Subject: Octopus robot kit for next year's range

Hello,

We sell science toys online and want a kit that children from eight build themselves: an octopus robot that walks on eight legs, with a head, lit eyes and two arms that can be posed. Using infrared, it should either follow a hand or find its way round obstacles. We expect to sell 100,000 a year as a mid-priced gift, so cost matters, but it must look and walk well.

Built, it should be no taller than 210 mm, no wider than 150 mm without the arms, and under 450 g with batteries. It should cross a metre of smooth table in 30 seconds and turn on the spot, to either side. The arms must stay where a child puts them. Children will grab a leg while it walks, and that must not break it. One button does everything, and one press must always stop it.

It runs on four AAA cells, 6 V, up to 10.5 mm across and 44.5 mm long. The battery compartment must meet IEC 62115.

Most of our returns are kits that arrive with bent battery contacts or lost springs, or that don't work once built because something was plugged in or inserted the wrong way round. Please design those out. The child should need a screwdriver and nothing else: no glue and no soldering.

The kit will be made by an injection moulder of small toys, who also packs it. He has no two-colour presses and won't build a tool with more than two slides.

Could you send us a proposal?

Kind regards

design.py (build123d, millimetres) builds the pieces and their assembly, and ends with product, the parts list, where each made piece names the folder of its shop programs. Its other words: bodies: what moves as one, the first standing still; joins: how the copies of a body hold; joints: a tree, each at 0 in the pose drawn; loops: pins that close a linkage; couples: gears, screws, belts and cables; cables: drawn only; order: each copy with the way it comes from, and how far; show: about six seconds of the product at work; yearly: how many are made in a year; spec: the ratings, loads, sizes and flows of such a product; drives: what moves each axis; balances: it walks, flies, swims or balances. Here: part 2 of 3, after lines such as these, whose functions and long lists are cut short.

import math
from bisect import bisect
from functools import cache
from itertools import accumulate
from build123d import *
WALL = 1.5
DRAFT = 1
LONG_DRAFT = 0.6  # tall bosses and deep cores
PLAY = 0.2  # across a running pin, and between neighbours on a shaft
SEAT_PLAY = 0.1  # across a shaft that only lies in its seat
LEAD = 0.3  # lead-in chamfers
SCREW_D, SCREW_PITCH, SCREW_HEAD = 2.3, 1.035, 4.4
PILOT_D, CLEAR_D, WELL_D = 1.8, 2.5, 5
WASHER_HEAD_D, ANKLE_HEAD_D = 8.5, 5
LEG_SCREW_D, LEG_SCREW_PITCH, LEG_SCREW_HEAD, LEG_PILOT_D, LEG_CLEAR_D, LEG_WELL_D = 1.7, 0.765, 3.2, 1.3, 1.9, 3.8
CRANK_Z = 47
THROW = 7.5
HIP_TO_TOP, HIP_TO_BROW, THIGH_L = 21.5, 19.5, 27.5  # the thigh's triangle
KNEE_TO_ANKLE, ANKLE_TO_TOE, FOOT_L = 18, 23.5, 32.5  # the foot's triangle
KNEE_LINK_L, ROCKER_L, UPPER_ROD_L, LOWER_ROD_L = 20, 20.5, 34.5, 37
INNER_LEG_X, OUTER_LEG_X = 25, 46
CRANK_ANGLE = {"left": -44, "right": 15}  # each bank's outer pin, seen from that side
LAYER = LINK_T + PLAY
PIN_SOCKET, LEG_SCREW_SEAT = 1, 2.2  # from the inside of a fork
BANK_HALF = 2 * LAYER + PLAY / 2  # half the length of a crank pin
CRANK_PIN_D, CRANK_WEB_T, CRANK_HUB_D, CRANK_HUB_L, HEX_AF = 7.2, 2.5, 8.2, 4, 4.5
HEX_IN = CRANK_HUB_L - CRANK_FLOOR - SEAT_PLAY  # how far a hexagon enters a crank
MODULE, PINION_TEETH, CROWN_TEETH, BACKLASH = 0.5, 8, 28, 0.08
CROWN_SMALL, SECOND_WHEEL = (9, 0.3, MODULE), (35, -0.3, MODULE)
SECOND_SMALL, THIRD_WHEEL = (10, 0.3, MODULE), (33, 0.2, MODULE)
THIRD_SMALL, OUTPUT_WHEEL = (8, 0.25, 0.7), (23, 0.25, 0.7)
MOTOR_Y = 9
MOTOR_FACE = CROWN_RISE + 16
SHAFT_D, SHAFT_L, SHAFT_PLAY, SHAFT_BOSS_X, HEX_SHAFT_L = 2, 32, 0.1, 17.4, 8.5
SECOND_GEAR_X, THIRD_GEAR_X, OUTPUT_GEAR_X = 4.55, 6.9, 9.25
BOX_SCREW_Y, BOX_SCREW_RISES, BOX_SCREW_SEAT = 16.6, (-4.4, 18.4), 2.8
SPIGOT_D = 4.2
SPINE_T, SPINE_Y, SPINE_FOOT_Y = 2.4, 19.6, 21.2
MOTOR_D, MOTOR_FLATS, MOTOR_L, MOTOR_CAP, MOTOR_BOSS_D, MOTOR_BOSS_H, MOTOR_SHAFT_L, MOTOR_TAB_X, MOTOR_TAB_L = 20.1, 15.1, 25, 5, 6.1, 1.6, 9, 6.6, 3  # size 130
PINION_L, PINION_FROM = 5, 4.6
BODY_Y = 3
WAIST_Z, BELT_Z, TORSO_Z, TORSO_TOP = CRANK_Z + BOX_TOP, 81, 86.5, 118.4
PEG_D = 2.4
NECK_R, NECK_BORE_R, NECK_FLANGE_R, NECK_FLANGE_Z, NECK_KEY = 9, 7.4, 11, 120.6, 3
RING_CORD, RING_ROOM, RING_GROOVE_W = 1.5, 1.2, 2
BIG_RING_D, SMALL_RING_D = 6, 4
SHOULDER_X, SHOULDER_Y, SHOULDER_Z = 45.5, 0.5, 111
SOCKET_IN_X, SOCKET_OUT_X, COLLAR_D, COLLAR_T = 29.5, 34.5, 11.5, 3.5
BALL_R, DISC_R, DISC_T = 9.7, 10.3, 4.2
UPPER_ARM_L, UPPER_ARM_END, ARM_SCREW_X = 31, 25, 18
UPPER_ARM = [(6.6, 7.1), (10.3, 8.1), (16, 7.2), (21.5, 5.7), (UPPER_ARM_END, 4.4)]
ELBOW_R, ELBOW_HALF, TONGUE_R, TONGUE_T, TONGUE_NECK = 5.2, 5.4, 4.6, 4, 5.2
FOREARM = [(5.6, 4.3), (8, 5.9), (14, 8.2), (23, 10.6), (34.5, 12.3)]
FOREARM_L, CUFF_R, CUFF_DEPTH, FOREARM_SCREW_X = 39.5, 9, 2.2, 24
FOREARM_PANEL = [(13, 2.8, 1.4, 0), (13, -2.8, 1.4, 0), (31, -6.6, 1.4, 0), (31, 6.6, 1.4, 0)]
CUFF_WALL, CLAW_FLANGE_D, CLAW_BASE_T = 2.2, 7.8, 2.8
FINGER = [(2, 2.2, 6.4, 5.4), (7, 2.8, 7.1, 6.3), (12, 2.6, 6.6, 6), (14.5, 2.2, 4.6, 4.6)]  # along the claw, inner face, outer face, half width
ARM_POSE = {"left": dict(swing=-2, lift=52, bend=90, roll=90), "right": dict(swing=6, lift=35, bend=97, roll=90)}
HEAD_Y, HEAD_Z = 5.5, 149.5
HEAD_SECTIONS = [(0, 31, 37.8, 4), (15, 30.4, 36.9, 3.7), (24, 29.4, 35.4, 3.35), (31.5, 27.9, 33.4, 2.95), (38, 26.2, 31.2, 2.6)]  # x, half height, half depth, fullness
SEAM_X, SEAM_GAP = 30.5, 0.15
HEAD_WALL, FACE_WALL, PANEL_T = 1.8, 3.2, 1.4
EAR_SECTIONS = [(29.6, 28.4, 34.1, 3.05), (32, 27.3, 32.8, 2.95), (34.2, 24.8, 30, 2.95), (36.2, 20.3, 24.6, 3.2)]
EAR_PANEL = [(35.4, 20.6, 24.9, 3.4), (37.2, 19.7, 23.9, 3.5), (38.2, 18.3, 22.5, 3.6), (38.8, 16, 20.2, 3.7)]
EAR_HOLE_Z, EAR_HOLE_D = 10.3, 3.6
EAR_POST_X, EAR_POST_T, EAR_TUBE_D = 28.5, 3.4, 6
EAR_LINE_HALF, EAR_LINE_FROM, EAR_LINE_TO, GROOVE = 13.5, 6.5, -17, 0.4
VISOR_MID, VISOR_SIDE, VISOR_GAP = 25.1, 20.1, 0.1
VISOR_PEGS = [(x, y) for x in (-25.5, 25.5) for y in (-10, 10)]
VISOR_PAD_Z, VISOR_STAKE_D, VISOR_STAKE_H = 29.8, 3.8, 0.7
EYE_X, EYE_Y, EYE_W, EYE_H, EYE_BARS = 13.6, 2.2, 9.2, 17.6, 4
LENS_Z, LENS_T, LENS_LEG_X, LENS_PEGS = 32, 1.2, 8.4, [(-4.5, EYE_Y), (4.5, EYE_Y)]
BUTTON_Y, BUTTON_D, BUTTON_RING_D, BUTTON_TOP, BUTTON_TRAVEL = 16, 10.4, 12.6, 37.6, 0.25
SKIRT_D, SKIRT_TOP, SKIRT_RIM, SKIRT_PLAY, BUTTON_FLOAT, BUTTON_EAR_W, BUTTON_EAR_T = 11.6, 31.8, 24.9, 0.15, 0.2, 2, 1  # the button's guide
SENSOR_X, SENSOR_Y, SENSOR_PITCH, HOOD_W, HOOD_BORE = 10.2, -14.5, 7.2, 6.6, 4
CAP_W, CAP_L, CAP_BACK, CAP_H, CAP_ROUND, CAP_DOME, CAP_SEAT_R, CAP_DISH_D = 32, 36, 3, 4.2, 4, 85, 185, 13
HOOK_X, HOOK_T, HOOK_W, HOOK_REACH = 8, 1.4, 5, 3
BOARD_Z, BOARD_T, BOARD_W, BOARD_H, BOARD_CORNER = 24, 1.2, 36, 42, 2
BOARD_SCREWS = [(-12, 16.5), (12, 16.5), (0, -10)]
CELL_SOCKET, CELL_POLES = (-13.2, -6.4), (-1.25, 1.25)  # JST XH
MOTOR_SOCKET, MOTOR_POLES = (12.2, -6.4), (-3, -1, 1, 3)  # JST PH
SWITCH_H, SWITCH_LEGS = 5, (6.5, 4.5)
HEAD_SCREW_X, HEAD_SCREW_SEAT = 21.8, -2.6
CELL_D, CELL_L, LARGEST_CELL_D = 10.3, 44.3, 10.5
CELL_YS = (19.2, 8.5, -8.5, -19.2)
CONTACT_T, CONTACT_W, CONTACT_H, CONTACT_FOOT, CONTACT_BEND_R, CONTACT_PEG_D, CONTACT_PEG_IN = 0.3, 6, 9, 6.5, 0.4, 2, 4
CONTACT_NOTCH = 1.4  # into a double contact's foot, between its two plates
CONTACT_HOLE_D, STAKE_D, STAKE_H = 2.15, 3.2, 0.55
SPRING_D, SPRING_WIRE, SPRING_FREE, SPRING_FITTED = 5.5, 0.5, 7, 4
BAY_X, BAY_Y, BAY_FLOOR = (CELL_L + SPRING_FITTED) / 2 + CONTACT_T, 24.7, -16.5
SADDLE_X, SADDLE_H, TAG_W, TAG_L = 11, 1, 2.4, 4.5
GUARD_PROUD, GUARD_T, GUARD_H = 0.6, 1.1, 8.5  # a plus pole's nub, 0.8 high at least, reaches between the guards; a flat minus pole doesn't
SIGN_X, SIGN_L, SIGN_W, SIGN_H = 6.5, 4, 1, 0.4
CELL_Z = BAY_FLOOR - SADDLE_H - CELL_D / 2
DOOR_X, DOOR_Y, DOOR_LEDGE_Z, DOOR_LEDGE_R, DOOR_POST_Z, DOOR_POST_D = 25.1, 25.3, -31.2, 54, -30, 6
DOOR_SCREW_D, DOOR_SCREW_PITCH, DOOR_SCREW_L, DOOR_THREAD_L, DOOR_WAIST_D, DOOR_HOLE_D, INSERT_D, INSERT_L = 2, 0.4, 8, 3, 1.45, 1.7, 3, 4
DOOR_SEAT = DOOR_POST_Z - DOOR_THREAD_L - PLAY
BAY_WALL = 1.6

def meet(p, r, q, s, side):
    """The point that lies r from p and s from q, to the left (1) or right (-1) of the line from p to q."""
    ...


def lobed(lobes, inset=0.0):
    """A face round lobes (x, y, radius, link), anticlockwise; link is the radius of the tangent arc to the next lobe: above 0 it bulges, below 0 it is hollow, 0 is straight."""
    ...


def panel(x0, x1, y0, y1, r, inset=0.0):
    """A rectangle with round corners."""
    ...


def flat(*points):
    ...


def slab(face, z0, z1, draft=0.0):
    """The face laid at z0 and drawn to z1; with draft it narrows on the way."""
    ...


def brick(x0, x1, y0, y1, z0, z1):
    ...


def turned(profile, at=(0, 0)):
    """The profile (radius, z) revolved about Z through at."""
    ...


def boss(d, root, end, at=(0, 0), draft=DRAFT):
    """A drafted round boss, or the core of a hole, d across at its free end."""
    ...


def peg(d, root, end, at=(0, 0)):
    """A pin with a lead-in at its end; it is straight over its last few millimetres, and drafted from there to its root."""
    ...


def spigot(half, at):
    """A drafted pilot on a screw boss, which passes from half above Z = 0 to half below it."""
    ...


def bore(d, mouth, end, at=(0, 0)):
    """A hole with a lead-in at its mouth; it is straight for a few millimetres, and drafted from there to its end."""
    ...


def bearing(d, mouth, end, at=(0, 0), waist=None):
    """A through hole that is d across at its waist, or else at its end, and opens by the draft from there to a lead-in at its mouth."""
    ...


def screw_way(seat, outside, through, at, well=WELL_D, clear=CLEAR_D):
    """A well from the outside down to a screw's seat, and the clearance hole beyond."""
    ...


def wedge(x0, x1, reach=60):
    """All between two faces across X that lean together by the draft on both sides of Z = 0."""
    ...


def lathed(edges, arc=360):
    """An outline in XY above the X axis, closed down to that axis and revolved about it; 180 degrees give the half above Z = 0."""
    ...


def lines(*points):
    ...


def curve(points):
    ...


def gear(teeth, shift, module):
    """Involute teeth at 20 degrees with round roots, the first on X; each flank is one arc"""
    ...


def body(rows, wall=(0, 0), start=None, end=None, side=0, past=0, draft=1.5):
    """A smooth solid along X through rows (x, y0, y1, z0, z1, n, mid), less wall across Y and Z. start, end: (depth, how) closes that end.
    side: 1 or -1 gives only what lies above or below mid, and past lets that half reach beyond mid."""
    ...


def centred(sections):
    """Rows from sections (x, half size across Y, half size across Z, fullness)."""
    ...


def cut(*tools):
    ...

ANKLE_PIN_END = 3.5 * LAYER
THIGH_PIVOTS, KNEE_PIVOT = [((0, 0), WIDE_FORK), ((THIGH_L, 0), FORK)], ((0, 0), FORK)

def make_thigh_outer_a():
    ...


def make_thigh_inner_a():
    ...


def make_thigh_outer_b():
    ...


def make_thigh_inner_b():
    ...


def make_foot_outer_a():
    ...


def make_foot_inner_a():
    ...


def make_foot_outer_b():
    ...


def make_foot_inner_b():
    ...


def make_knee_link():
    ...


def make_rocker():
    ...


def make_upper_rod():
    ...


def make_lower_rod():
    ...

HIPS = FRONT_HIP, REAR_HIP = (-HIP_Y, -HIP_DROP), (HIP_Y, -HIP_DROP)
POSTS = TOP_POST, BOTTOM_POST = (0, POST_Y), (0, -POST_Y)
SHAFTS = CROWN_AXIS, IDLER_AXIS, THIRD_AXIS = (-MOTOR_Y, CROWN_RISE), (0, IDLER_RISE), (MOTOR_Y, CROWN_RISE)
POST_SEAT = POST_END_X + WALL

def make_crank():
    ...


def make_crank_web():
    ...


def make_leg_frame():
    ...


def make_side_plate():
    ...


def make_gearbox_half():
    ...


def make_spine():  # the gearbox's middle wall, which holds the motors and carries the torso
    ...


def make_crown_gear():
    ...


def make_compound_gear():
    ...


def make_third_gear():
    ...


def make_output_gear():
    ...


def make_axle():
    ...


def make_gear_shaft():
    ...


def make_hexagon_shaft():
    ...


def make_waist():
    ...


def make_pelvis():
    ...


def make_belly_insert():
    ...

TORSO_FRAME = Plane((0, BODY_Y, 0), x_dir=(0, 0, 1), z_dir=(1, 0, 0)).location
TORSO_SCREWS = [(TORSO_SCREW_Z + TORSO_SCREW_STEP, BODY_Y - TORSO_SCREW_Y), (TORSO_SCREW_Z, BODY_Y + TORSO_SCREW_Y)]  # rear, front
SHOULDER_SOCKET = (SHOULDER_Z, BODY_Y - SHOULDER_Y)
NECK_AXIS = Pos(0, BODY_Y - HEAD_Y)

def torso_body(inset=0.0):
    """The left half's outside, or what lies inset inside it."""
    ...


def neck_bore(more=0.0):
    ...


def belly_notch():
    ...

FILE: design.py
@cache
def torso_shell():
    with BuildPart() as shell:
        add(torso_body())
        fillet([e for e in shell.edges().filter_by(GeomType.BSPLINE) if e.bounding_box().min.X > TORSO_TOP - 1], 1.2)
        add(NECK_AXIS * lathed(lines((TORSO_TOP - 1, NECK_R), (NECK_FLANGE_Z, NECK_R), (NECK_FLANGE_Z + 0.05, NECK_FLANGE_R), (NECK_FLANGE_Z + WALL, NECK_FLANGE_R),
                                     (NECK_FLANGE_Z + WALL + 0.2, NECK_BORE_R - 1)), 180))
        add(NECK_AXIS * brick(TORSO_TOP - 1, NECK_FLANGE_Z + 1, -NECK_FLANGE_R + 0.3, -NECK_R + 1, 0, NECK_KEY / 2))  # keeps the head straight
        cut(torso_body(WALL), neck_bore(), belly_notch())
        cut(brick(TORSO_Z - 1, SHOULDER_Z, -GROOVE / 2, GROOVE / 2, 25, 40) - torso_body(0.3))  # seam down the side
        r, floor = WASHER_HEAD_D / 2 + 0.5, SOCKET_OUT_X - RING_GROOVE_W
        add(turned([(0, SOCKET_IN_X), (r, SOCKET_IN_X), (r + 0.05, floor - 1.4), (COLLAR_D / 2 - 0.1, floor - 0.4), (COLLAR_D / 2 - 0.05, floor + 1), (COLLAR_D / 2 - 0.1, SOCKET_OUT_X),
                    (0, SOCKET_OUT_X)], SHOULDER_SOCKET))
        cut(bearing(BIG_RING_D + PLAY, SOCKET_IN_X, floor, SHOULDER_SOCKET), bore(BIG_RING_D + 2 * RING_ROOM, SOCKET_OUT_X, floor, SHOULDER_SOCKET))
    return shell.part


def make_torso_left():
    with BuildPart() as half:
        add(torso_shell())
        for at in TORSO_SCREWS:
            add(boss(SPIGOT_D + 0.6, 35, SPINE_T / 2, at, LONG_DRAFT) & torso_body(WALL / 2))
            add(spigot(SPINE_T / 2, at))
            cut(bore(PILOT_D, -SPINE_T / 2, 12, at))
    return half.part


def make_torso_right():
    with BuildPart() as half:
        add(torso_shell())
        for at in TORSO_SCREWS:
            add(boss(WELL_D + 2.2, 35, SPINE_T / 2, at, LONG_DRAFT) & torso_body(WALL / 2))
            cut(screw_way(BOX_SCREW_SEAT, 36, 0, at))
        mirror(about=Plane.XY, mode=Mode.REPLACE)
    return half.part


# ---------------------------------------------------------------- arms
# Shoulder pivot and upper arm have their origin in the ball, forearm and claw on the elbow; X runs outward along each.
DISC_FORK = (DISC_T + PLAY) / 2
BALL_SEAT = DISC_FORK + PIN_SOCKET + WALL
PEG_END = SOCKET_IN_X - PLAY - SHOULDER_X
ARM_SCREW = (ARM_SCREW_X, 0)
CUFF_X = FOREARM_L - CUFF_DEPTH
FOREARM_SCREW = (FOREARM_SCREW_X, 0)
ELBOW_FORK = (TONGUE_T + PLAY) / 2
ELBOW_FRAME = Pos(UPPER_ARM_L, 0) * Rot(90, 0, 0)


def make_shoulder_pivot():
    seat, end, floor = SOCKET_OUT_X - SHOULDER_X, PEG_END, RING_GROOVE_W - DISC_FORK
    peg_r, collar_r = BIG_RING_D / 2, COLLAR_D / 2
    with BuildPart() as pivot:
        Cylinder(DISC_R, DISC_T)
        fillet(pivot.edges().filter_by(GeomType.CIRCLE), 0.6)
        add(lathed(lines((end, peg_r - LEAD), (end + LEAD, peg_r), (seat, peg_r), (seat + 0.04, collar_r), (seat + COLLAR_T, collar_r))))
        for side in (1, -1):  # the collar runs into the disc over its whole width, and is hollowed round the ball
            cut(turned([(r, side * z) for r, z in ((0, DISC_T / 2), (BALL_R - PLAY, DISC_T / 2), (BALL_R + PLAY, DISC_T / 2 + 0.4), (BALL_R + PLAY + 0.1, collar_r + 1), (0, collar_r + 1))]))
        cut(bearing(BIG_RING_D + PLAY, DISC_T / 2, floor), bore(BIG_RING_D + 2 * RING_ROOM, -DISC_T / 2, floor), shoulder_pilot())
    return pivot.part


def shoulder_pilot(reach=0.0):
    return Rot(0, 90, 0) * boss(PILOT_D - 0.2, PEG_END - reach, PEG_END + 9, draft=LONG_DRAFT)


def upper_arm_body(inset=0.0):
    r, (x, y) = BALL_R - inset, UPPER_ARM[0]
    waist = Vector(x, y).normalized() * r
    bulb = [waist, *[(x, y - inset) for x, y in UPPER_ARM[1:-1]], (UPPER_ARM_END - 0.1 - inset, UPPER_ARM[-1][1] - inset * 0.7)]
    return lathed([Edge.make_three_point_arc((-r, 0), (0, r), waist), curve(bulb), *lines(bulb[-1], (UPPER_ARM_END - inset, 0))], 180)


def disc_slot():
    return boss(2 * DISC_R + 2 * PLAY, -1, DISC_FORK, draft=0)


def tongue_neck(more=0.0):
    half = TONGUE_T / 2 - 0.15 + more
    return brick(UPPER_ARM_END - WALL - more, UPPER_ARM_L - TONGUE_R + 1.2, -half, half, -TONGUE_NECK / 2 - more, TONGUE_NECK / 2 + more)


def elbow_bore(reach=0.0):
    """The elbow pin's bore, and at its mouth the seat of the ring, which the forearm's cheek closes."""
    half, r, seat = TONGUE_T / 2, (SMALL_RING_D + PLAY) / 2, SMALL_RING_D / 2 + RING_ROOM
    floor, mouth = RING_GROOVE_W - half, -half - reach
    return ELBOW_FRAME * turned([(0, half), (r, half), (r, floor), (seat, floor), (seat, LEAD - half), (seat + LEAD, -half), *([(seat + LEAD, mouth)] if reach else []), (0, mouth)])


@cache
def upper_arm_shell():
    with BuildPart() as shell:
        add(upper_arm_body())
        cut(upper_arm_body(WALL), disc_slot())
        add(boss(LEG_WELL_D + 2.2, 7, 0, ARM_SCREW) & upper_arm_body(WALL / 2))
        add(boss(BIG_RING_D + 2 * RING_ROOM + 0.4, BALL_R, DISC_FORK) & upper_arm_body(WALL / 2))
    return shell.part


def make_upper_arm_front():
    side, r = TONGUE_T / 2, (SMALL_RING_D + PLAY) / 2
    with BuildPart() as half:
        add(upper_arm_shell())
        add([ELBOW_FRAME * turned([(0, -side), (r, -side), (TONGUE_R, 0.1 - side), (TONGUE_R, side - 0.1), (r, side), (0, side)]), tongue_neck()])  # the elbow's eye is one closed ring on this half
        add(peg(BIG_RING_D, DISC_FORK, -DISC_FORK - PIN_SOCKET))
        cut(elbow_bore(), bore(PILOT_D, -DISC_FORK - PIN_SOCKET, BALL_R - WALL), bore(LEG_PILOT_D, 0, 5.3, ARM_SCREW))
    return half.part


def make_upper_arm_rear():
    with BuildPart() as half:
        add(upper_arm_shell())
        cut(bore(BIG_RING_D + SEAT_PLAY, DISC_FORK, DISC_FORK + PIN_SOCKET), screw_way(BALL_SEAT, BALL_R + 1, 0, (0, 0)), screw_way(WALL, BALL_R, -1, ARM_SCREW, LEG_WELL_D, LEG_CLEAR_D))
        cut(tongue_neck(SEAT_PLAY))
        mirror(about=Plane.XY, mode=Mode.REPLACE)
    return half.part


def forearm_body(inset=0.0):
    (x0, r0), (x1, r1) = FOREARM[0], FOREARM[-1]
    bell = [(x0 + inset, r0 - inset * 0.6), *[(x + inset * 0.4, r - inset * 1.05) for x, r in FOREARM[1:-1]], (x1, r1 - inset)]
    start = lines((x0 + inset - 0.1, 0), bell[0])
    if inset:
        end = CUFF_X - CUFF_WALL * inset / WALL
        return lathed([*start, curve(bell), *lines(bell[-1], (end - 0.2, r1 - inset - 0.2), (end, 0))], 180)
    lip = Edge.make_spline([Vector(x1, r1), Vector(FOREARM_L - 1.3, r1 - 0.8), Vector(FOREARM_L, CUFF_R)], [(1, 0.05), (0.15, -1)])
    return lathed([*start, curve(bell), lip, *lines((FOREARM_L, CUFF_R), (FOREARM_L + 0.15, 0))], 180)


def cuff_room(more=0.0):
    """The claw's seat in the cuff, and the bore for the ring on its neck."""
    neck = SMALL_RING_D / 2 + RING_ROOM + more
    return lathed(lines((CUFF_X - CUFF_WALL - 1, neck), (CUFF_X - more, neck), (CUFF_X - 0.1 - more, CUFF_R - 0.3 + more), (FOREARM_L + 1, CUFF_R - 0.3 + more)))


def cheek_outline(inset=0.0):
    return lobed([(0, 0, ELBOW_R, 0), (8, 0, 2.4, 0)], inset)


@cache
def forearm_shell():
    with BuildPart() as shell:
        add(forearm_body())
        with BuildPart() as cheek:
            add(slab(cheek_outline(), ELBOW_FORK, ELBOW_HALF, 2))
            fillet(cheek.edges().group_by(Axis.Z)[-1], 1.2)
        cut(forearm_body(WALL), cuff_room())
        add(boss(WELL_D + 2.4, 12, 0, FOREARM_SCREW) & forearm_body(WALL / 2))
    return shell.part


def make_forearm_outer():
    with BuildPart() as half:
        add(forearm_shell())
        add(peg(SMALL_RING_D, ELBOW_FORK, -ELBOW_HALF + 1))
        cut(bore(PILOT_D, 0, 9, FOREARM_SCREW))
        cut(slab(lobed(FOREARM_PANEL, -GROOVE / 2) - lobed(FOREARM_PANEL, GROOVE / 2), 3, 14) - forearm_body(0.3))  # panel line
    return half.part


def make_forearm_inner():
    with BuildPart() as half:
        add(forearm_shell())
        cut(bearing(SMALL_RING_D + SEAT_PLAY, ELBOW_FORK, ELBOW_HALF), screw_way(WALL, 14, -1, FOREARM_SCREW))
        cut(slab(lobed([(FOREARM_SCREW_X - 7, 0, 3, 0), (FOREARM_SCREW_X + 3, 0, 5, 0)]), 3, 14) - forearm_body(0.3))  # sunk panel round the screw
        mirror(about=Plane.XY, mode=Mode.REPLACE)
    return half.part


def make_claw():
    neck, flange, base, back = SMALL_RING_D / 2, CLAW_FLANGE_D / 2, CUFF_R - 0.5, CUFF_X - CUFF_WALL - PLAY
    facets = lambda x, near, far, half, side: Wire.make_polygon([(CUFF_X + x, side * y, z) for y, z in [
        (near, 0), (near + 0.2, -half), (far - 1.3, -half), (far - 0.2, -half * 0.7), (far, 0), (far - 0.2, half * 0.7), (far - 1.3, half), (near + 0.2, half)]])
    with BuildPart() as claw:
        add(lathed(lines((back - WALL, 0), (back - WALL + 0.1, flange), (back - 0.05, flange), (back, neck), (CUFF_X + 0.05, neck), (CUFF_X + 0.15, base),
                         (CUFF_X + CLAW_BASE_T - 0.8, base), (CUFF_X + CLAW_BASE_T, base - 0.8), (CUFF_X + CLAW_BASE_T + 0.5, 0))))
        for side in (1, -1):
            add(Solid.make_loft([facets(*row, side) for row in FINGER], ruled=True))
    return claw.part


# ---------------------------------------------------------------- head
HEAD_FRAME = Plane.XZ.location * Pos(0, HEAD_Z, -HEAD_Y)
HEAD_ROWS = centred([(-x, *rest) for x, *rest in HEAD_SECTIONS[:0:-1]] + HEAD_SECTIONS)
HEAD_SCREWS = [(-HEAD_SCREW_X, 0), (HEAD_SCREW_X, 0)]
BUTTON_AXIS = (0, BUTTON_Y)
EAR_SCREW_SEAT = EAR_POST_X + WALL
ALONG_X = Plane.YZ.location
HEAD_H = HEAD_SECTIONS[0][1]


@cache
def head_body(side, across=0.0, deep=None):
    """The front (1) or rear (-1) half's outside, or what lies so far inside it."""
    return body(HEAD_ROWS, (across, across if deep is None else deep), side=side, past=bool(across), draft=1)


def head_notches(more=0.0):
    """Openings on the seam for the neck, its key and the cap's hooks."""
    low, hook = -HEAD_H - 1, HOOK_X + HOOK_T + PLAY / 2 + more
    neck = Solid.make_cylinder(NECK_R + more, 4.2, Plane((0, low, 0), x_dir=(1, 0, 0), z_dir=(0, 1, 0)))
    key = brick(-NECK_KEY / 2 - 0.05 - more, NECK_KEY / 2 + 0.05 + more, low, low + 4.2, -NECK_FLANGE_R, -NECK_R + 1)
    return [neck, key, brick(-hook, hook, HEAD_H - 3.5, HEAD_H + 1, -(HOOK_W + PLAY) / 2 - more, (HOOK_W + PLAY) / 2 + more)]


def visor_outline(more=0.0):
    x = SEAM_X + 2
    rise = lambda at: VISOR_MID + more - (VISOR_MID - VISOR_SIDE) * (at / SEAM_X) ** 2
    arc = lambda s: Edge.make_three_point_arc((s * x, s * rise(x)), (0, s * rise(0)), (-s * x, s * rise(x)))
    return slab(Face(Wire([arc(1), *lines((-x, rise(x)), (-x, -rise(x))), arc(-1), *lines((x, -rise(x)), (x, rise(x)))])), 15, 45)


def eye_outline(x, more=0.0):
    return panel(x - EYE_W / 2, x + EYE_W / 2, EYE_Y - EYE_H / 2, EYE_Y + EYE_H / 2, 1.8, -more)


def hood_outline(x, more=0.0):
    return lobed([(x + s * SENSOR_PITCH / 2, SENSOR_Y, HOOD_W / 2 + more, 0) for s in (-1, 1)])


def eye_windows(more):
    return [slab(eye_outline(x, more), 25, 45) for x in (-EYE_X, EYE_X)]


def ear_pilot(side, reach=0.0):
    return Rot(0, 0, 90 - 90 * side) * ALONG_X * boss(LEG_PILOT_D, EAR_POST_X + 1 + reach, EAR_POST_X - 5.2, (0, EAR_HOLE_Z), 0)


def make_head_front():
    behind = head_body(1, 1.6, 2.3)
    with BuildPart() as shell:
        add(head_body(1) & wedge(-SEAM_X, SEAM_X))
        cut(visor_outline(VISOR_GAP) - head_body(1, PANEL_T))  # the visor's recess
        cut(head_body(1, HEAD_WALL, FACE_WALL), *head_notches())
        for at in HEAD_SCREWS:  # bosses and pegs
            add([boss(SPIGOT_D + 0.6, 40, 0, at, LONG_DRAFT) & behind, spigot(PIN_SOCKET, at)])
        for side in (1, -1):  # posts for the ear covers' screws
            add(slab(panel(*sorted((side * HEAD_SCREW_X, side * EAR_POST_X)), -EAR_POST_T / 2, EAR_POST_T / 2, 0.4), EAR_HOLE_Z - EAR_TUBE_D / 2, 40, -LONG_DRAFT) & behind)
            cut(ear_pilot(side), bore(PILOT_D, -PIN_SOCKET, 12, (side * HEAD_SCREW_X, 0)))
        end, seat = SKIRT_RIM - 0.3, SKIRT_TOP + BUTTON_FLOAT  # the button's sleeve, with slots for its ears
        add(boss(SKIRT_D + 2.8, 40, end, BUTTON_AXIS) & behind)
        cut(boss(SKIRT_D + SKIRT_PLAY, end, seat, BUTTON_AXIS),
            Pos(*BUTTON_AXIS) * brick(-SKIRT_D, SKIRT_D, -(BUTTON_EAR_W + PLAY) / 2, (BUTTON_EAR_W + PLAY) / 2, end, SKIRT_RIM + BUTTON_EAR_T + BUTTON_FLOAT) & boss(SKIRT_D + 4, end, seat, BUTTON_AXIS))
        for at in BOARD_SCREWS:
            add(boss(SPIGOT_D + 0.4, 40, BOARD_Z, at) & behind)
            cut(bore(PILOT_D, BOARD_Z, BOARD_Z + 5.6, at))
        for at in LENS_PEGS:
            add([boss(4, 35, LENS_Z + LENS_T, at), peg(PEG_D, LENS_Z + LENS_T, LENS_Z - 1, at)])
        cut(*eye_windows(PLAY), boss(BUTTON_D + 2 * PLAY, 45, seat, BUTTON_AXIS), *[slab(hood_outline(x, PLAY / 2), 25, 45) for x in (-SENSOR_X, SENSOR_X)])
        add([boss(VISOR_STAKE_D + 1.4, 34, VISOR_PAD_Z, at) & behind for at in VISOR_PEGS])
        cut(*[boss(PEG_D + SEAT_PLAY, 45, VISOR_PAD_Z, at, LONG_DRAFT) for at in VISOR_PEGS])
    return shell.part


def door_outline(more=0.0):
    return slab(panel(-DOOR_X, DOOR_X, -DOOR_Y, DOOR_Y, 3, -more), -45, -15)


def door_ledge(more=0.0):
    """All under the bowed ledge that carries the door's upper and lower edge."""
    return Solid.make_cylinder(DOOR_LEDGE_R + more, 80, Plane((0, -40, DOOR_LEDGE_Z + DOOR_LEDGE_R), x_dir=(0, 0, 1), z_dir=(0, 1, 0)))


def bay_body(more=0.0):
    return slab(panel(-BAY_X, BAY_X, -BAY_Y, BAY_Y, 1, -more), BAY_FLOOR + more, -45, -LONG_DRAFT)


# The cells lie in series: two double contacts at the left, and four single ones at the right, of which the middle two are wired together.
DOUBLE_YS = [(a + b) / 2 for a, b in (CELL_YS[:2], CELL_YS[2:])]
CONTACT_PEGS = [(BAY_X - CONTACT_PEG_IN, y) for y in DOUBLE_YS] + [(CONTACT_PEG_IN - BAY_X, y) for y in CELL_YS]
DOUBLE_W = CONTACT_W + CELL_YS[0] - CELL_YS[1]
PLUS_ENDS = (-1, 1, -1, 1)
TAG_X = CONTACT_FOOT - BAY_X + 2


def door_post_core():
    return boss(INSERT_D, BAY_FLOOR + BAY_WALL + 1, DOOR_POST_Z + INSERT_L + 1 + WALL)


def head_rear(stud):
    """stud: the outline of each stud that holds a contact."""
    with BuildPart() as shell:
        add(head_body(-1) & wedge(-SEAM_X, SEAM_X))
        cut(head_body(-1, HEAD_WALL), *head_notches())
        add(bay_body(BAY_WALL) & head_body(-1, 0.9))
        cut(bay_body(), door_outline(VISOR_GAP) - head_body(-1, PANEL_T) - door_ledge())
        for x in (-SADDLE_X, SADDLE_X):  # saddles under the cells
            r = (LARGEST_CELL_D + PLAY) / 2
            add(brick(x - 0.6, x + 0.6, -BAY_Y - 0.5, BAY_Y + 0.5, BAY_FLOOR + 0.5, BAY_FLOOR - 2.8))
            cut(*[Solid.make_cylinder(r, 4, Plane((x - 2, y, BAY_FLOOR - SADDLE_H - r), z_dir=(1, 0, 0))) for y in CELL_YS])
        for y, plus in zip(CELL_YS, PLUS_ENDS):  # the poles' signs that IEC 62115 asks for, and guards beside each plus plate
            bars = [(plus * SIGN_X, SIGN_L, SIGN_W), (plus * SIGN_X, SIGN_W, SIGN_L), (-plus * SIGN_X, SIGN_L, SIGN_W)]
            add([brick(x - l / 2, x + l / 2, y - w / 2, y + w / 2, BAY_FLOOR + 0.5, BAY_FLOOR - SIGN_H) for x, l, w in bars])
            span, off = sorted((plus * (BAY_X - CONTACT_T - GUARD_PROUD), plus * (BAY_X + 0.8))), (CONTACT_W + PLAY + GUARD_T) / 2
            add([slab(panel(*span, at - GUARD_T / 2, at + GUARD_T / 2, 0.3), BAY_FLOOR, BAY_FLOOR - GUARD_H, LONG_DRAFT) for at in (y - off, y + off)])
        add([turned([(r, BAY_FLOOR - z) for r, z in stud], at) for at in CONTACT_PEGS])
        cut(*[brick(TAG_X - 0.9, TAG_X + 0.6, y - TAG_W / 2 - 0.3, y + TAG_W / 2 + 0.3, BAY_FLOOR - 1, BAY_FLOOR + 2) for y in CELL_YS])
        add(boss(DOOR_POST_D, BAY_FLOOR + 0.5, DOOR_POST_Z, draft=LONG_DRAFT))  # with a brass insert, since the door is opened often
        cut(bore(INSERT_D, DOOR_POST_Z, DOOR_POST_Z + INSERT_L + 1), door_post_core())
        for at in HEAD_SCREWS:
            add(boss(WELL_D + 2.2, BAY_FLOOR + 0.5, 0, at, LONG_DRAFT))
            cut(screw_way(HEAD_SCREW_SEAT, BAY_FLOOR - 0.01, 0, at), bore(SPIGOT_D + SEAT_PLAY, 0, -PIN_SOCKET, at))
    return shell.part


def make_head_rear():  # its studs are staked hot over the contacts
    r, top = CONTACT_PEG_D / 2, CONTACT_T + STAKE_H
    return head_rear([(0, 0), (r, 0), (r, CONTACT_T), (STAKE_D / 2, CONTACT_T), (STAKE_D / 2, top), (0, top)])


def make_battery_door():
    with BuildPart() as door:
        add(head_body(-1) & door_outline())
        cut(head_body(-1, PANEL_T), door_ledge())
        inside = head_body(-1, PANEL_T / 2)
        add([boss(WELL_D + 2.2, -40, DOOR_SEAT) & inside, boss(DOOR_POST_D - 1, DOOR_SEAT, DOOR_POST_Z)])
        for x in (-SADDLE_X, SADDLE_X):  # ribs that keep the cells in their saddles
            for y in DOUBLE_YS:
                add(slab(panel(x - 0.5, x + 0.5, y - 7, y + 7, 0.4), BAY_FLOOR - SADDLE_H - LARGEST_CELL_D - PLAY, -40, -LONG_DRAFT) & inside)
        cut(screw_way(DOOR_SEAT - WALL, -40, DOOR_SEAT + 1, (0, 0), clear=DOOR_HOLE_D))
        cut(boss(DOOR_SCREW_D + 0.2, DOOR_POST_Z, DOOR_SEAT))  # the undone screw's thread draws back into this pocket
    return door.part


def ear_body(inset=0.0):
    """The ear cover's outside, or what lies inset inside it."""
    if inset:
        rows = [(x - inset * k, y - inset * 1.05, z - inset * 1.05, n) for (x, y, z, n), k in zip([*EAR_SECTIONS[:3], EAR_PANEL[-1]], (1, 0.3, 0.6, 1))]
        return body(centred(rows), draft=1)
    return body(centred(EAR_SECTIONS), draft=1).fuse(body(centred(EAR_PANEL), draft=1))


def make_ear_cover():
    face, screw_at = EAR_PANEL[-1][0], (0, EAR_HOLE_Z)
    with BuildPart() as ear:
        add(ear_body())
        cut(brick(0, SEAM_X + SEAM_GAP, -50, 50, -50, 50), ear_body(WALL))
        for y in (-1, 1):  # tabs inside the shells' rims
            for z in (-8, 8):
                inner = HEAD_SECTIONS[3][1] - HEAD_WALL - 0.4
                add(ALONG_X * slab(panel(y * (inner - 0.7) - 0.7, y * (inner - 0.7) + 0.7, z - 2.5, z + 2.5, 0.4), SEAM_X + 2.6, SEAM_X - 2.4, DRAFT))
        add(ALONG_X * boss(EAR_TUBE_D, face - 0.8, EAR_POST_X + 0.05, screw_at, LONG_DRAFT))  # the well of the screw that holds the cover
        cut(ALONG_X * screw_way(EAR_SCREW_SEAT, face + 1, EAR_POST_X, screw_at, EAR_HOLE_D, LEG_CLEAR_D))
        outline = lambda more: ALONG_X * slab(panel(-EAR_LINE_HALF, EAR_LINE_HALF, EAR_LINE_TO, EAR_LINE_FROM, 0.6, -more), face - 0.3, face + 1)
        cut(outline(GROOVE / 2) - outline(-GROOVE / 2))
    return ear.part


def visor_with(ends):
    """ends: what its studs have behind the head's face."""
    with BuildPart() as visor:
        add(head_body(1) & visor_outline() & wedge(VISOR_GAP - SEAM_X, SEAM_X - VISOR_GAP))
        cut(head_body(1, PANEL_T), *eye_windows(PLAY / 2), boss(BUTTON_D + 2 * PLAY, 45, 25, BUTTON_AXIS, 0), boss(BUTTON_RING_D, 45, 25, BUTTON_AXIS, 0) - head_body(1, 0.3))
        add([boss(PEG_D, 36, VISOR_PAD_Z, at, LONG_DRAFT) & head_body(1, PANEL_T / 2) for at in VISOR_PEGS])
        add(ends)
    return visor.part


def make_visor():  # its studs are staked hot
    return visor_with([boss(VISOR_STAKE_D, VISOR_PAD_Z, VISOR_PAD_Z - VISOR_STAKE_H, at, 0) for at in VISOR_PEGS])


def make_eye_lens():
    with BuildPart() as lens:
        add(slab(panel(-EYE_X, EYE_X, EYE_Y - 3.5, EYE_Y + 3.5, 1), LENS_Z, LENS_Z + LENS_T))
        for x in (-EYE_X, EYE_X):
            add(slab(eye_outline(x, 0.05), LENS_Z, 40, LONG_DRAFT) & head_body(1))
            cut(slab(eye_outline(x, -1.2), LENS_Z - 1, 40, DRAFT) & head_body(1, PANEL_T))
        for k in range(1, EYE_BARS):
            y = EYE_Y + EYE_H * (k / EYE_BARS - 0.5)
            cut(brick(-20, 20, y - GROOVE / 2, y + GROOVE / 2, 34, 40) - head_body(1, 0.3))
        cut(*[bore(PEG_D + SEAT_PLAY, LENS_Z + LENS_T, LENS_Z - 1, at) for at in LENS_PEGS])
        add([boss(PEG_D, LENS_Z, BOARD_Z, (x, EYE_Y)) for x in (-LENS_LEG_X, LENS_LEG_X)])  # the board holds the lens by these legs
    return lens.part


def make_button():
    r, skirt, switch, step = BUTTON_D / 2, SKIRT_D / 2, BOARD_Z + SWITCH_H, SKIRT_TOP - 1.2
    rim = skirt + (SKIRT_TOP - SKIRT_RIM) * math.tan(math.radians(DRAFT))
    with BuildPart() as button:  # its skirt reaches down round the switch and runs in the head's sleeve
        add(turned([(0, switch), (0, BUTTON_TOP), (r, BUTTON_TOP), (r + 0.06, SKIRT_TOP), (skirt, SKIRT_TOP), (rim, SKIRT_RIM), (rim - 1.1, SKIRT_RIM), (skirt - 1.1, step), (r - 1.1, step),
                    (r - 1.15, BUTTON_TOP - 3), (1.35, BUTTON_TOP - 3), (1.25, switch)]))
        add([brick(s * (skirt - 0.6), s * (skirt + 1.3), -BUTTON_EAR_W / 2, BUTTON_EAR_W / 2, SKIRT_RIM, SKIRT_RIM + BUTTON_EAR_T) for s in (-1, 1)])  # ears against turning
        add(Solid.make_sphere(40, Plane((0, -6, BUTTON_TOP - 40.4), z_dir=(1, 0, 0))), mode=Mode.INTERSECT)  # follows the visor
    return button.part


SENSORS = [(x + s * SENSOR_PITCH / 2, SENSOR_Y) for x in (-SENSOR_X, SENSOR_X) for s in (-1, 1)]


def make_sensor_hood():  # it reaches from the board to the visor, and the wall between two bores is too wide for light mirrored inside the visor to cross
    with BuildPart() as hood:
        add([slab(hood_outline(x, 0.05), BOARD_Z, 40, LONG_DRAFT) & head_body(1, PANEL_T) for x in (-SENSOR_X, SENSOR_X)])
        add(brick(-SENSOR_X, SENSOR_X, SENSOR_Y - 1.8, SENSOR_Y + 0.8, BOARD_Z, BOARD_Z + 2.6))
        cut(*[boss(HOOD_BORE, BOARD_Z - 1, 37, at, LONG_DRAFT) for at in SENSORS])
    return hood.part


HOOK_LEVEL = -HEAD_WALL - 0.6


def hook_outline(side, near, far):
    return flat(*[(side * (HOOK_X + x), y * HOOK_W / 2) for x, y in ((near, -1), (far, -1), (far, 1), (near, 1))])


def hook_windows():
    return [slab(hook_outline(s, HOOK_T, HOOK_T + HOOK_REACH), HOOK_LEVEL, CAP_H + 1, -DRAFT) for s in (-1, 1)]


def cap_seat():
    return Solid.make_cylinder(CAP_SEAT_R, 80, Plane((0, -40, 0.05 - CAP_SEAT_R), x_dir=(0, 0, -1), z_dir=(0, 1, 0)))


def make_top_cap():  # its origin lies on the crown of the head
    with BuildPart() as cap:
        add(slab(panel(-CAP_W / 2, CAP_W / 2, CAP_BACK - CAP_L / 2, CAP_BACK + CAP_L / 2, CAP_ROUND), -2, CAP_H + 1, 4))
        add(Solid.make_sphere(CAP_DOME, Plane((0, CAP_BACK, CAP_H - CAP_DOME), z_dir=(1, 0, 0))), mode=Mode.INTERSECT)
        fillet(cap.faces().sort_by(Axis.Z)[-1].edges(), 0.8)
        cut(cap_seat(), turned([(0, CAP_H - 0.7), (CAP_DISH_D / 2 - 1.2, CAP_H - 0.9), (CAP_DISH_D / 2 - 1, CAP_H - 1.5), (CAP_DISH_D / 2, CAP_H - 1.5), (CAP_DISH_D / 2 + 0.2, CAP_H + 1), (0, CAP_H + 1)], (0, CAP_BACK)))
        add([slab(hook_outline(s, 0, HOOK_T + HOOK_REACH - PLAY), 1, HOOK_LEVEL - 1.2, DRAFT) for s in (-1, 1)])  # hooks under the head's wall
        cut(*hook_windows())
    return cap.part

def make_board():
    with BuildPart() as board:
        with BuildSketch():
            RectangleRounded(BOARD_W, BOARD_H, BOARD_CORNER)
            with Locations(*BOARD_SCREWS):
                Circle(2.7 / 2, mode=Mode.SUBTRACT)
            with Locations((0, BUTTON_Y)):
                with GridLocations(*SWITCH_LEGS, 2, 2):
                    Circle(0.55, mode=Mode.SUBTRACT)
            for (x, y), poles, drill in ((CELL_SOCKET, CELL_POLES, 1), (MOTOR_SOCKET, MOTOR_POLES, 0.75)):
                with Locations(*[(x + pole, y) for pole in poles]):
                    Circle(drill / 2, mode=Mode.SUBTRACT)
        extrude(amount=BOARD_T)
    return board.part


def contact(width, tag):
    """The foot lies on Z = 0 and runs along +X from the back of the upright plate."""
    t, r = CONTACT_T, CONTACT_BEND_R
    with BuildPart() as piece:
        add([brick(0, CONTACT_FOOT, -width / 2, width / 2, 0, t), brick(0, t, -width / 2, width / 2, 0, CONTACT_H)])
        bends = [(0, 0, r + t), (t, t, r)]
        if tag:
            x = TAG_X + BAY_X
            add([brick(0, x, -TAG_W / 2, TAG_W / 2, 0, t), brick(x - t, x, -TAG_W / 2, TAG_W / 2, -TAG_L, t)])
            bends += [(x, t, r + t), (x - t, 0, r)]
        for x, z, radius in bends:
            fillet(piece.edges().filter_by(Axis.Y).sort_by_distance((x, 0, z))[0], radius)
        cut(boss(CONTACT_HOLE_D, -1, 1, (CONTACT_PEG_IN, 0), 0))
        if width > 2 * CONTACT_W:  # one plate for each cell, with room for a guard between them
            cut(brick(-1, CONTACT_NOTCH, CONTACT_W - width / 2, width / 2 - CONTACT_W, -1, CONTACT_H + 1))
    return piece.part


def make_single_contact():
    return contact(CONTACT_W, True)


def make_double_contact():
    return contact(DOUBLE_W, False)


def make_contact_spring():
    with BuildPart() as spring:
        with BuildSketch():
            Circle(SPRING_D / 2)
            Circle(SPRING_D / 2 - SPRING_WIRE, mode=Mode.SUBTRACT)
        extrude(amount=SPRING_FITTED)
    return spring.part


def make_cell():
    r = CELL_D / 2
    with BuildPart() as cell:
        add(turned([(0, 0), (r - 0.4, 0), (r, 0.5), (r, CELL_L - 1.7), (r - 0.4, CELL_L - 1.2), (1.85, CELL_L - 1.2), (1.85, CELL_L), (0, CELL_L)]))
    return cell.part


def o_ring(d):
    with BuildPart() as ring:
        Torus((d + RING_CORD) / 2, RING_CORD / 2)
    return ring.part


def make_shoulder_ring():
    return o_ring(BIG_RING_D)


def make_arm_ring():
    return o_ring(SMALL_RING_D)


def make_motor():
    with BuildPart() as motor:
        for less, z0, z1 in ((0, 0, MOTOR_CAP - MOTOR_L), (1, MOTOR_CAP - MOTOR_L, -MOTOR_L)):  # can and end cap
            with BuildSketch(Plane.XY.offset(z0)):
                Circle((MOTOR_D - less) / 2)
                Rectangle(MOTOR_D + 1, MOTOR_FLATS - less, mode=Mode.INTERSECT)
            extrude(amount=z1 - z0)
        fillet(motor.faces().sort_by(Axis.Z)[-1].edges(), 0.9)
        add(boss(MOTOR_BOSS_D, -MOTOR_L - MOTOR_TAB_L / 2, MOTOR_BOSS_H, draft=0))
        add([brick(x - 0.2, x + 0.2, -1, 1, -MOTOR_L, -MOTOR_L - MOTOR_TAB_L) for x in (-MOTOR_TAB_X, MOTOR_TAB_X)])
        cut(boss(SHAFT_D + 0.04, -MOTOR_BOSS_H - 1, MOTOR_BOSS_H, draft=0))
    return motor.part


def make_motor_shaft():
    with BuildPart() as shaft:
        add(peg(SHAFT_D, -MOTOR_BOSS_H - 0.9, MOTOR_SHAFT_L))
    return shaft.part


def make_pinion():
    with BuildPart() as pinion:
        add(slab(gear(PINION_TEETH, 0.1, MODULE), 0, PINION_L))
        cut(boss(SHAFT_D - 0.04, -1, PINION_L + 1, draft=0))
    return pinion.part


def make_switch():
    with BuildPart() as switch:
        add(brick(-3, 3, -3, 3, 0, 3.5))
        with Locations((0, 0, 3.5)):
            Cylinder(1.85, 2.6, mode=Mode.SUBTRACT)
        with GridLocations(*SWITCH_LEGS, 2, 2):
            add(brick(-0.3, 0.3, -0.35, 0.35, -3.5, 1.3))
    return switch.part


def make_switch_plunger():
    with BuildPart() as plunger:
        add(peg(3.5, 2.7, SWITCH_H))
    return plunger.part


def socket(poles, size):
    """size: how far its body reaches beyond the end poles, behind them and before them, and its height."""
    ends, back, front, high = size
    half = poles[-1] + ends
    with BuildPart() as shell:
        add(brick(-half, half, -back, front, 0, high))
        cut(brick(0.55 - half, half - 0.55, 0.5 - back, front - 0.5, 1.2, high + 1), brick(-0.6, 0.6, front - 0.7, front + 1, 2.5, high + 1))
        add([brick(x - 0.25, x + 0.25, -0.25, 0.25, -3.4, 0) for x in poles])
    return shell.part


def plug(poles, size):
    ends, back, front, high = size
    half = poles[-1] + ends
    with BuildPart() as shell:
        add([brick(0.53 - half, half - 0.53, 0.48 - back, front - 0.48, 1.2, high + 0.2), brick(0.05 - half, half - 0.05, -back, front, high + 0.2, high + 2),
             brick(-0.5, 0.5, front - 0.7, front, 3, high + 0.2)])
    return shell.part


# The cells' plug is thicker than the motors' socket and the motors' plug is wider than the cells' socket, so neither fits the other's.
XH, PH = (2.45, 3.4, 2.35, 7), (1.95, 2.8, 1.7, 6)


def make_socket():  # JST PH, four ways at 2 mm
    return socket(MOTOR_POLES, PH)


def make_plug():
    return plug(MOTOR_POLES, PH)


def make_cell_socket():  # JST XH, two ways at 2.5 mm
    return socket(CELL_POLES, XH)


def make_cell_plug():
    return plug(CELL_POLES, XH)


def make_insert():
    with BuildPart() as insert:
        with BuildSketch():
            Circle(INSERT_D / 2)
            Circle(DOOR_SCREW_D / 2, mode=Mode.SUBTRACT)
        extrude(amount=-INSERT_L)
    return insert.part


def make_captive_screw():
    r, waist, thread = DOOR_SCREW_D / 2, DOOR_WAIST_D / 2, DOOR_THREAD_L - DOOR_SCREW_L
    with BuildPart() as part:
        add(turned([(0, -DOOR_SCREW_L), (waist, -DOOR_SCREW_L), (r, LEAD - DOOR_SCREW_L), (r, thread), (waist, thread), (waist, 0), (2, 0), (2, 0.7), (1.2, 1.6), (0, 1.6)]))
        cut(*[brick(-x, x, -y, y, 0.6, 2) for x, y in ((1, 0.2), (0.2, 1))])
    return part.part


@cache
def screw(length, d=SCREW_D, head=SCREW_HEAD, washer=None):
    r, high = d / 2, 0.83 * d
    rim = [(washer / 2, 0), (washer / 2, 0.6), (head / 2, 0.6)] if washer else [(head / 2, 0)]
    with BuildPart() as part:
        add(turned([(0, -length), (0.1 * d, -length), (r, 0.8 * d - length), (r, 0), *rim, (head / 2, 0.48 * d), (head / 3, high), (0, high)]))
        cut(*[brick(-x, x, -y, y, 0.35 * d, d) for x, y in ((head / 4, 0.1 * d), (0.1 * d, head / 4))])
    return part.part


def make_screw():
    return screw(8)


def make_short_screw():
    return screw(6)


def make_long_screw():
    return screw(16)


def make_washer_head_screw():
    return screw(8, washer=WASHER_HEAD_D)


def make_small_screw():
    return screw(6, LEG_SCREW_D, LEG_SCREW_HEAD)


def make_ankle_screw():
    return screw(6, LEG_SCREW_D, LEG_SCREW_HEAD, ANKLE_HEAD_D)


# ---------------------------------------------------------------- where everything stands
def toward(p, q):
    """A link's place: its origin on p and X toward q."""
    return Pos(p.X, p.Y) * Rot(0, 0, math.degrees(math.atan2(q.Y - p.Y, q.X - p.X)))


def spot(frame, *point):
    return [round(v, 4) for v in (frame * Pos(*point)).position]


def way(frame, *direction):
    return [round(v, 6) for v in (frame * Pos(*direction)).position - frame.position]


def leg_places(frame, angle):
    """The six links of a leg whose crank pin stands at this angle."""
    crank, hip = Vector(THROW, 0).rotate(Axis.Z, angle), Vector(FRONT_HIP)
    top, ankle = meet(hip, HIP_TO_TOP, crank, UPPER_ROD_L, 1), meet(hip, ROCKER_L, crank, LOWER_ROD_L, -1)
    brow = meet(hip, HIP_TO_BROW, top, THIGH_L, 1)
    knee = meet(brow, KNEE_LINK_L, ankle, KNEE_TO_ANKLE, -1)
    toe = meet(knee, FOOT_L, ankle, ANKLE_TO_TOE, -1)
    links = {"thigh": (top, brow, 0), "foot": (knee, toe, 0), "knee link": (brow, knee, 0), "upper rod": (crank, top, 0.5), "lower rod": (crank, ankle, 1.5), "rocker": (hip, ankle, 2.5)}
    return {name: frame * Pos(0, 0, layer * LAYER) * toward(p, q) for name, (p, q, layer) in links.items()}


def meshed(angle, wheel, wheel_at, small, small_at):
    """The angle of a small gear that meshes with a wheel at this angle."""
    line = math.degrees(math.atan2(small_at[1] - wheel_at[1], small_at[0] - wheel_at[0]))
    return line + 180 - (180 + (angle - line) * wheel[0]) / small[0]


def drive_places(bank, angle):
    third = meshed(angle, OUTPUT_WHEEL, (0, 0), THIRD_SMALL, THIRD_AXIS)
    second = meshed(third, THIRD_WHEEL, THIRD_AXIS, SECOND_SMALL, IDLER_AXIS)
    crown = meshed(second, SECOND_WHEEL, IDLER_AXIS, CROWN_SMALL, CROWN_AXIS)
    motor = bank * Plane((-MOTOR_Y, MOTOR_FACE, 0), x_dir=(0, 0, 1), z_dir=(0, -1, 0)).location
    throws = [bank * Rot(0, 0, angle + turn) * Pos(0, 0, x) for x, turn in ((INNER_LEG_X, 180), (OUTER_LEG_X, 0))]
    return {"motor": motor, "pinion": motor * Pos(0, 0, PINION_FROM) * Rot(0, 0, (180 + (crown - 90) * CROWN_TEETH) / PINION_TEETH),
            "crown": bank * Pos(*CROWN_AXIS) * Rot(0, 0, crown), "second": bank * Pos(*IDLER_AXIS, SECOND_GEAR_X) * Rot(0, 0, second),
            "third": bank * Pos(*THIRD_AXIS, THIRD_GEAR_X) * Rot(0, 0, third), "output": bank * Pos(0, 0, OUTPUT_GEAR_X) * Rot(0, 0, angle),
            "shaft": throws[0] * Pos(0, 0, HEX_IN - BANK_HALF - CRANK_HUB_L - HEX_SHAFT_L),
            "cranks": [at * Pos(0, 0, -BANK_HALF) for at in throws], "webs": [at * Pos(0, 0, BANK_HALF) for at in throws]}


def arm_places(side, swing, lift, bend, roll):
    """side: 1 on the left, -1 on the right. lift counts from hanging, bend from straight."""
    pivot = Pos(side * SHOULDER_X, SHOULDER_Y, SHOULDER_Z) * Rot(-swing, 0, 0) * Plane.XZ.location * Rot(0, 0, 90 - 90 * side)
    upper = pivot * Rot(0, 0, side * (lift - 90))
    fore = upper * Pos(UPPER_ARM_L, 0) * Rot(0, -bend, 0) * Rot(-90 * side, 0, 0)
    return {"pivot": pivot, "upper": upper, "fore": fore, "claw": fore * Rot(roll, 0, 0)}


SIDES = ("left", "right")
BANKS = [Rot(0, 0, turn) * Plane.YZ.location * Pos(0, CRANK_Z) for turn in (0, 180)]
DRIVES = [drive_places(bank, CRANK_ANGLE[side]) for side, bank in zip(SIDES, BANKS)]
LEGS = [leg_places(bank * Pos(0, 0, x) * Rot(0, 180 * far, 0), 180 - CRANK_ANGLE[side] - turn if far else CRANK_ANGLE[side] + turn)
        for side, bank in zip(SIDES, BANKS) for x, turn in ((INNER_LEG_X, 180), (OUTER_LEG_X, 0)) for far in (0, 1)]
ARMS = [arm_places(sign, **ARM_POSE[side]) for side, sign in zip(SIDES, (1, -1))]
OVER = Rot(180, 0, 0)
SWING_RING = Pos(SOCKET_OUT_X - SHOULDER_X - RING_GROOVE_W / 2, 0) * Rot(0, 90, 0)
LIFT_RING = Pos(0, 0, RING_GROOVE_W / 2 - DISC_FORK)
ELBOW_RING = ELBOW_FRAME * Pos(0, 0, (RING_GROOVE_W - TONGUE_T) / 2)
WRIST_RING = Pos(CUFF_X - CUFF_WALL / 2, 0) * Rot(0, 90, 0)
BODY_FRAME = Pos(0, BODY_Y)
BOARD_FRAME = HEAD_FRAME * Pos(0, 0, BOARD_Z - BOARD_T)
SWITCH_FRAME = HEAD_FRAME * Pos(0, BUTTON_Y, BOARD_Z)
CELL_SOCKET_FRAME, MOTOR_SOCKET_FRAME = (BOARD_FRAME * Pos(*at) * OVER for at in (CELL_SOCKET, MOTOR_SOCKET))
EAR_FRAMES = [HEAD_FRAME * Rot(0, 0, turn) for turn in (0, 180)]
CELL_FRAMES = [HEAD_FRAME * Pos(s * (CONTACT_T - BAY_X), y, CELL_Z) * Rot(0, 90 * s, 0) for y, s in zip(CELL_YS, PLUS_ENDS)]
SCREW_FRAMES = [*[bank * Pos(-BOX_SCREW_Y, y, BOX_SCREW_SEAT) for bank in BANKS for y in BOX_SCREW_RISES],  # 1 to 4
                *[bank * Pos(*BOTTOM_POST, POST_SEAT) for bank in BANKS],  # 5, 6
                *[TORSO_FRAME * Pos(*at, -BOX_SCREW_SEAT) * OVER for at in TORSO_SCREWS],  # 7, 8
                *[arm["upper"] * Pos(0, 0, -BALL_SEAT) * OVER for arm in ARMS],  # 9, 10
                *[arm["fore"] * Pos(*FOREARM_SCREW, -WALL) * OVER for arm in ARMS],  # 11, 12
                *[HEAD_FRAME * Pos(*at, HEAD_SCREW_SEAT) * OVER for at in HEAD_SCREWS]]  # 13, 14
LEG_SCREW_FRAMES = [leg[link] * Pos(*at) * Rot(180 * (1 - k % 2), 0, 0) * Pos(0, 0, gap + LEG_SCREW_SEAT)
                    for k, leg in enumerate(LEGS) for link, (at, gap) in zip(("thigh", "thigh", "foot"), (*THIGH_PIVOTS, KNEE_PIVOT))]  # 1 to 24
SMALL_SCREW_FRAMES = [*LEG_SCREW_FRAMES, *[arm["upper"] * Pos(*ARM_SCREW, -WALL) * OVER for arm in ARMS],  # 25, 26
                      *[ear * ALONG_X * Pos(0, EAR_HOLE_Z, EAR_SCREW_SEAT) for ear in EAR_FRAMES]]  # 27, 28


def copies(make, places):
    piece = make()
    return [place * piece for place in places]


if __name__ == "__main__":
    assembly = Compound(children=[
        *copies(make_gearbox_half, BANKS),  # Gearbox half
        BANKS[0] * make_spine(),  # Spine-1
        *copies(make_gear_shaft, [BANKS[0] * Pos(*at) for at in SHAFTS]),  # Gear shaft
        *copies(make_axle, [BANKS[0] * Pos(*at) for at in HIPS]),  # Axle
        *copies(make_motor, [drive["motor"] for drive in DRIVES]),  # Motor
        *copies(make_motor_shaft, [drive["motor"] for drive in DRIVES]),  # Motor shaft
        *copies(make_pinion, [drive["pinion"] for drive in DRIVES]),  # Pinion
        *copies(make_crown_gear, [drive["crown"] for drive in DRIVES]),  # Crown gear
        *copies(make_compound_gear, [drive["second"] for drive in DRIVES]),  # Compound gear
        *copies(make_third_gear, [drive["third"] for drive in DRIVES]),  # Third gear
        *copies(make_output_gear, [drive["output"] for drive in DRIVES]),  # Output gear
        *copies(make_hexagon_shaft, [drive["shaft"] for drive in DRIVES]),  # Hexagon shaft
        *copies(make_crank, [at for drive in DRIVES for at in drive["cranks"]]),  # Crank
        *copies(make_crank_web, [at for drive in DRIVES for at in drive["webs"]]),  # Crank web
        *copies(make_leg_frame, BANKS),  # Leg frame
        *copies(make_side_plate, BANKS),  # Side plate
        *copies(make_thigh_outer_a, [leg["thigh"] for leg in LEGS[::2]]),  # Thigh outer A
        *copies(make_thigh_inner_a, [leg["thigh"] for leg in LEGS[::2]]),  # Thigh inner A
        *copies(make_thigh_outer_b, [leg["thigh"] for leg in LEGS[1::2]]),  # Thigh outer B
        *copies(make_thigh_inner_b, [leg["thigh"] for leg in LEGS[1::2]]),  # Thigh inner B
        *copies(make_foot_outer_a, [leg["foot"] for leg in LEGS[::2]]),  # Foot outer A
        *copies(make_foot_inner_a, [leg["foot"] for leg in LEGS[::2]]),  # Foot inner A
        *copies(make_foot_outer_b, [leg["foot"] for leg in LEGS[1::2]]),  # Foot outer B
        *copies(make_foot_inner_b, [leg["foot"] for leg in LEGS[1::2]]),  # Foot inner B
        *copies(make_knee_link, [leg["knee link"] for leg in LEGS]),  # Knee link
        *copies(make_rocker, [leg["rocker"] for leg in LEGS]),  # Rocker
        *copies(make_upper_rod, [leg["upper rod"] for leg in LEGS]),  # Upper rod
        *copies(make_lower_rod, [leg["lower rod"] for leg in LEGS]),  # Lower rod
        *copies(make_small_screw, SMALL_SCREW_FRAMES),  # Small screw
        *copies(make_ankle_screw, [leg["rocker"] * Pos(ROCKER_L, 0, -ANKLE_PIN_END) * OVER for leg in LEGS]),  # Ankle screw
        BODY_FRAME * make_waist(),  # Waist-1
        BODY_FRAME * make_pelvis(),  # Pelvis-1
        BODY_FRAME * make_belly_insert(),  # Belly insert-1
        TORSO_FRAME * make_torso_left(),  # Torso left-1
        TORSO_FRAME * make_torso_right(),  # Torso right-1
        *copies(make_shoulder_pivot, [arm["pivot"] for arm in ARMS]),  # Shoulder pivot
        *copies(make_upper_arm_front, [arm["upper"] for arm in ARMS]),  # Upper arm front
        *copies(make_upper_arm_rear, [arm["upper"] for arm in ARMS]),  # Upper arm rear
        *copies(make_forearm_outer, [arm["fore"] for arm in ARMS]),  # Forearm outer
        *copies(make_forearm_inner, [arm["fore"] for arm in ARMS]),  # Forearm inner
        *copies(make_claw, [arm["claw"] for arm in ARMS]),  # Claw
        *copies(make_shoulder_ring, [arm["pivot"] * at for arm in ARMS for at in (SWING_RING, LIFT_RING)]),  # Shoulder ring
        *copies(make_arm_ring, [at for arm in ARMS for at in (arm["upper"] * ELBOW_RING, arm["claw"] * WRIST_RING)]),  # Arm ring
        HEAD_FRAME * make_head_front(),  # Head front-1
        HEAD_FRAME * make_head_rear(),  # Head rear-1
        *copies(make_ear_cover, EAR_FRAMES),  # Ear cover
        Pos(0, HEAD_Y, HEAD_Z + HEAD_H) * make_top_cap(),  # Top cap-1
        HEAD_FRAME * make_visor(),  # Visor-1
        HEAD_FRAME * make_eye_lens(),  # Eye lens-1
        HEAD_FRAME * Pos(0, BUTTON_Y) * make_button(),  # Button-1
        HEAD_FRAME * make_sensor_hood(),  # Sensor hood-1
        BOARD_FRAME * make_board(),  # Board-1
        SWITCH_FRAME * make_switch(),  # Switch-1
        SWITCH_FRAME * make_switch_plunger(),  # Switch plunger-1
        MOTOR_SOCKET_FRAME * make_socket(),  # Socket-1
        MOTOR_SOCKET_FRAME * make_plug(),  # Plug-1
        CELL_SOCKET_FRAME * make_cell_socket(),  # Cell socket-1
        CELL_SOCKET_FRAME * make_cell_plug(),  # Cell plug-1
        *copies(make_single_contact, [HEAD_FRAME * Pos(-BAY_X, y, BAY_FLOOR) * OVER for y in CELL_YS]),  # Single contact
        *copies(make_double_contact, [HEAD_FRAME * Pos(BAY_X, y, BAY_FLOOR) * Rot(0, 180, 0) for y in DOUBLE_YS]),  # Double contact
        *copies(make_contact_spring, CELL_FRAMES),  # Contact spring
        *copies(make_cell, [at * Pos(0, 0, SPRING_FITTED) for at in CELL_FRAMES]),  # Cell
        HEAD_FRAME * make_battery_door(),  # Battery door-1
        HEAD_FRAME * Pos(0, 0, DOOR_POST_Z) * OVER * make_insert(),  # Insert-1
        HEAD_FRAME * Pos(0, 0, DOOR_SEAT - WALL) * OVER * make_captive_screw(),  # Captive screw-1
        *copies(make_screw, SCREW_FRAMES),  # Screw
        *copies(make_long_screw, [bank * Pos(*TOP_POST, POST_SEAT) for bank in BANKS]),  # Long screw
        *copies(make_short_screw, [BOARD_FRAME * Pos(*at) * OVER for at in BOARD_SCREWS]),  # Short screw
        *copies(make_washer_head_screw, [arm["pivot"] * Pos(PEG_END, 0) * Rot(0, -90, 0) for arm in ARMS]),  # Washer head screw
    ])


# ---------------------------------------------------------------- the product
BLUE, BLACK = "#74d6f2 plastic", "#17171b plastic"
ACETAL = "acetal (POM)"
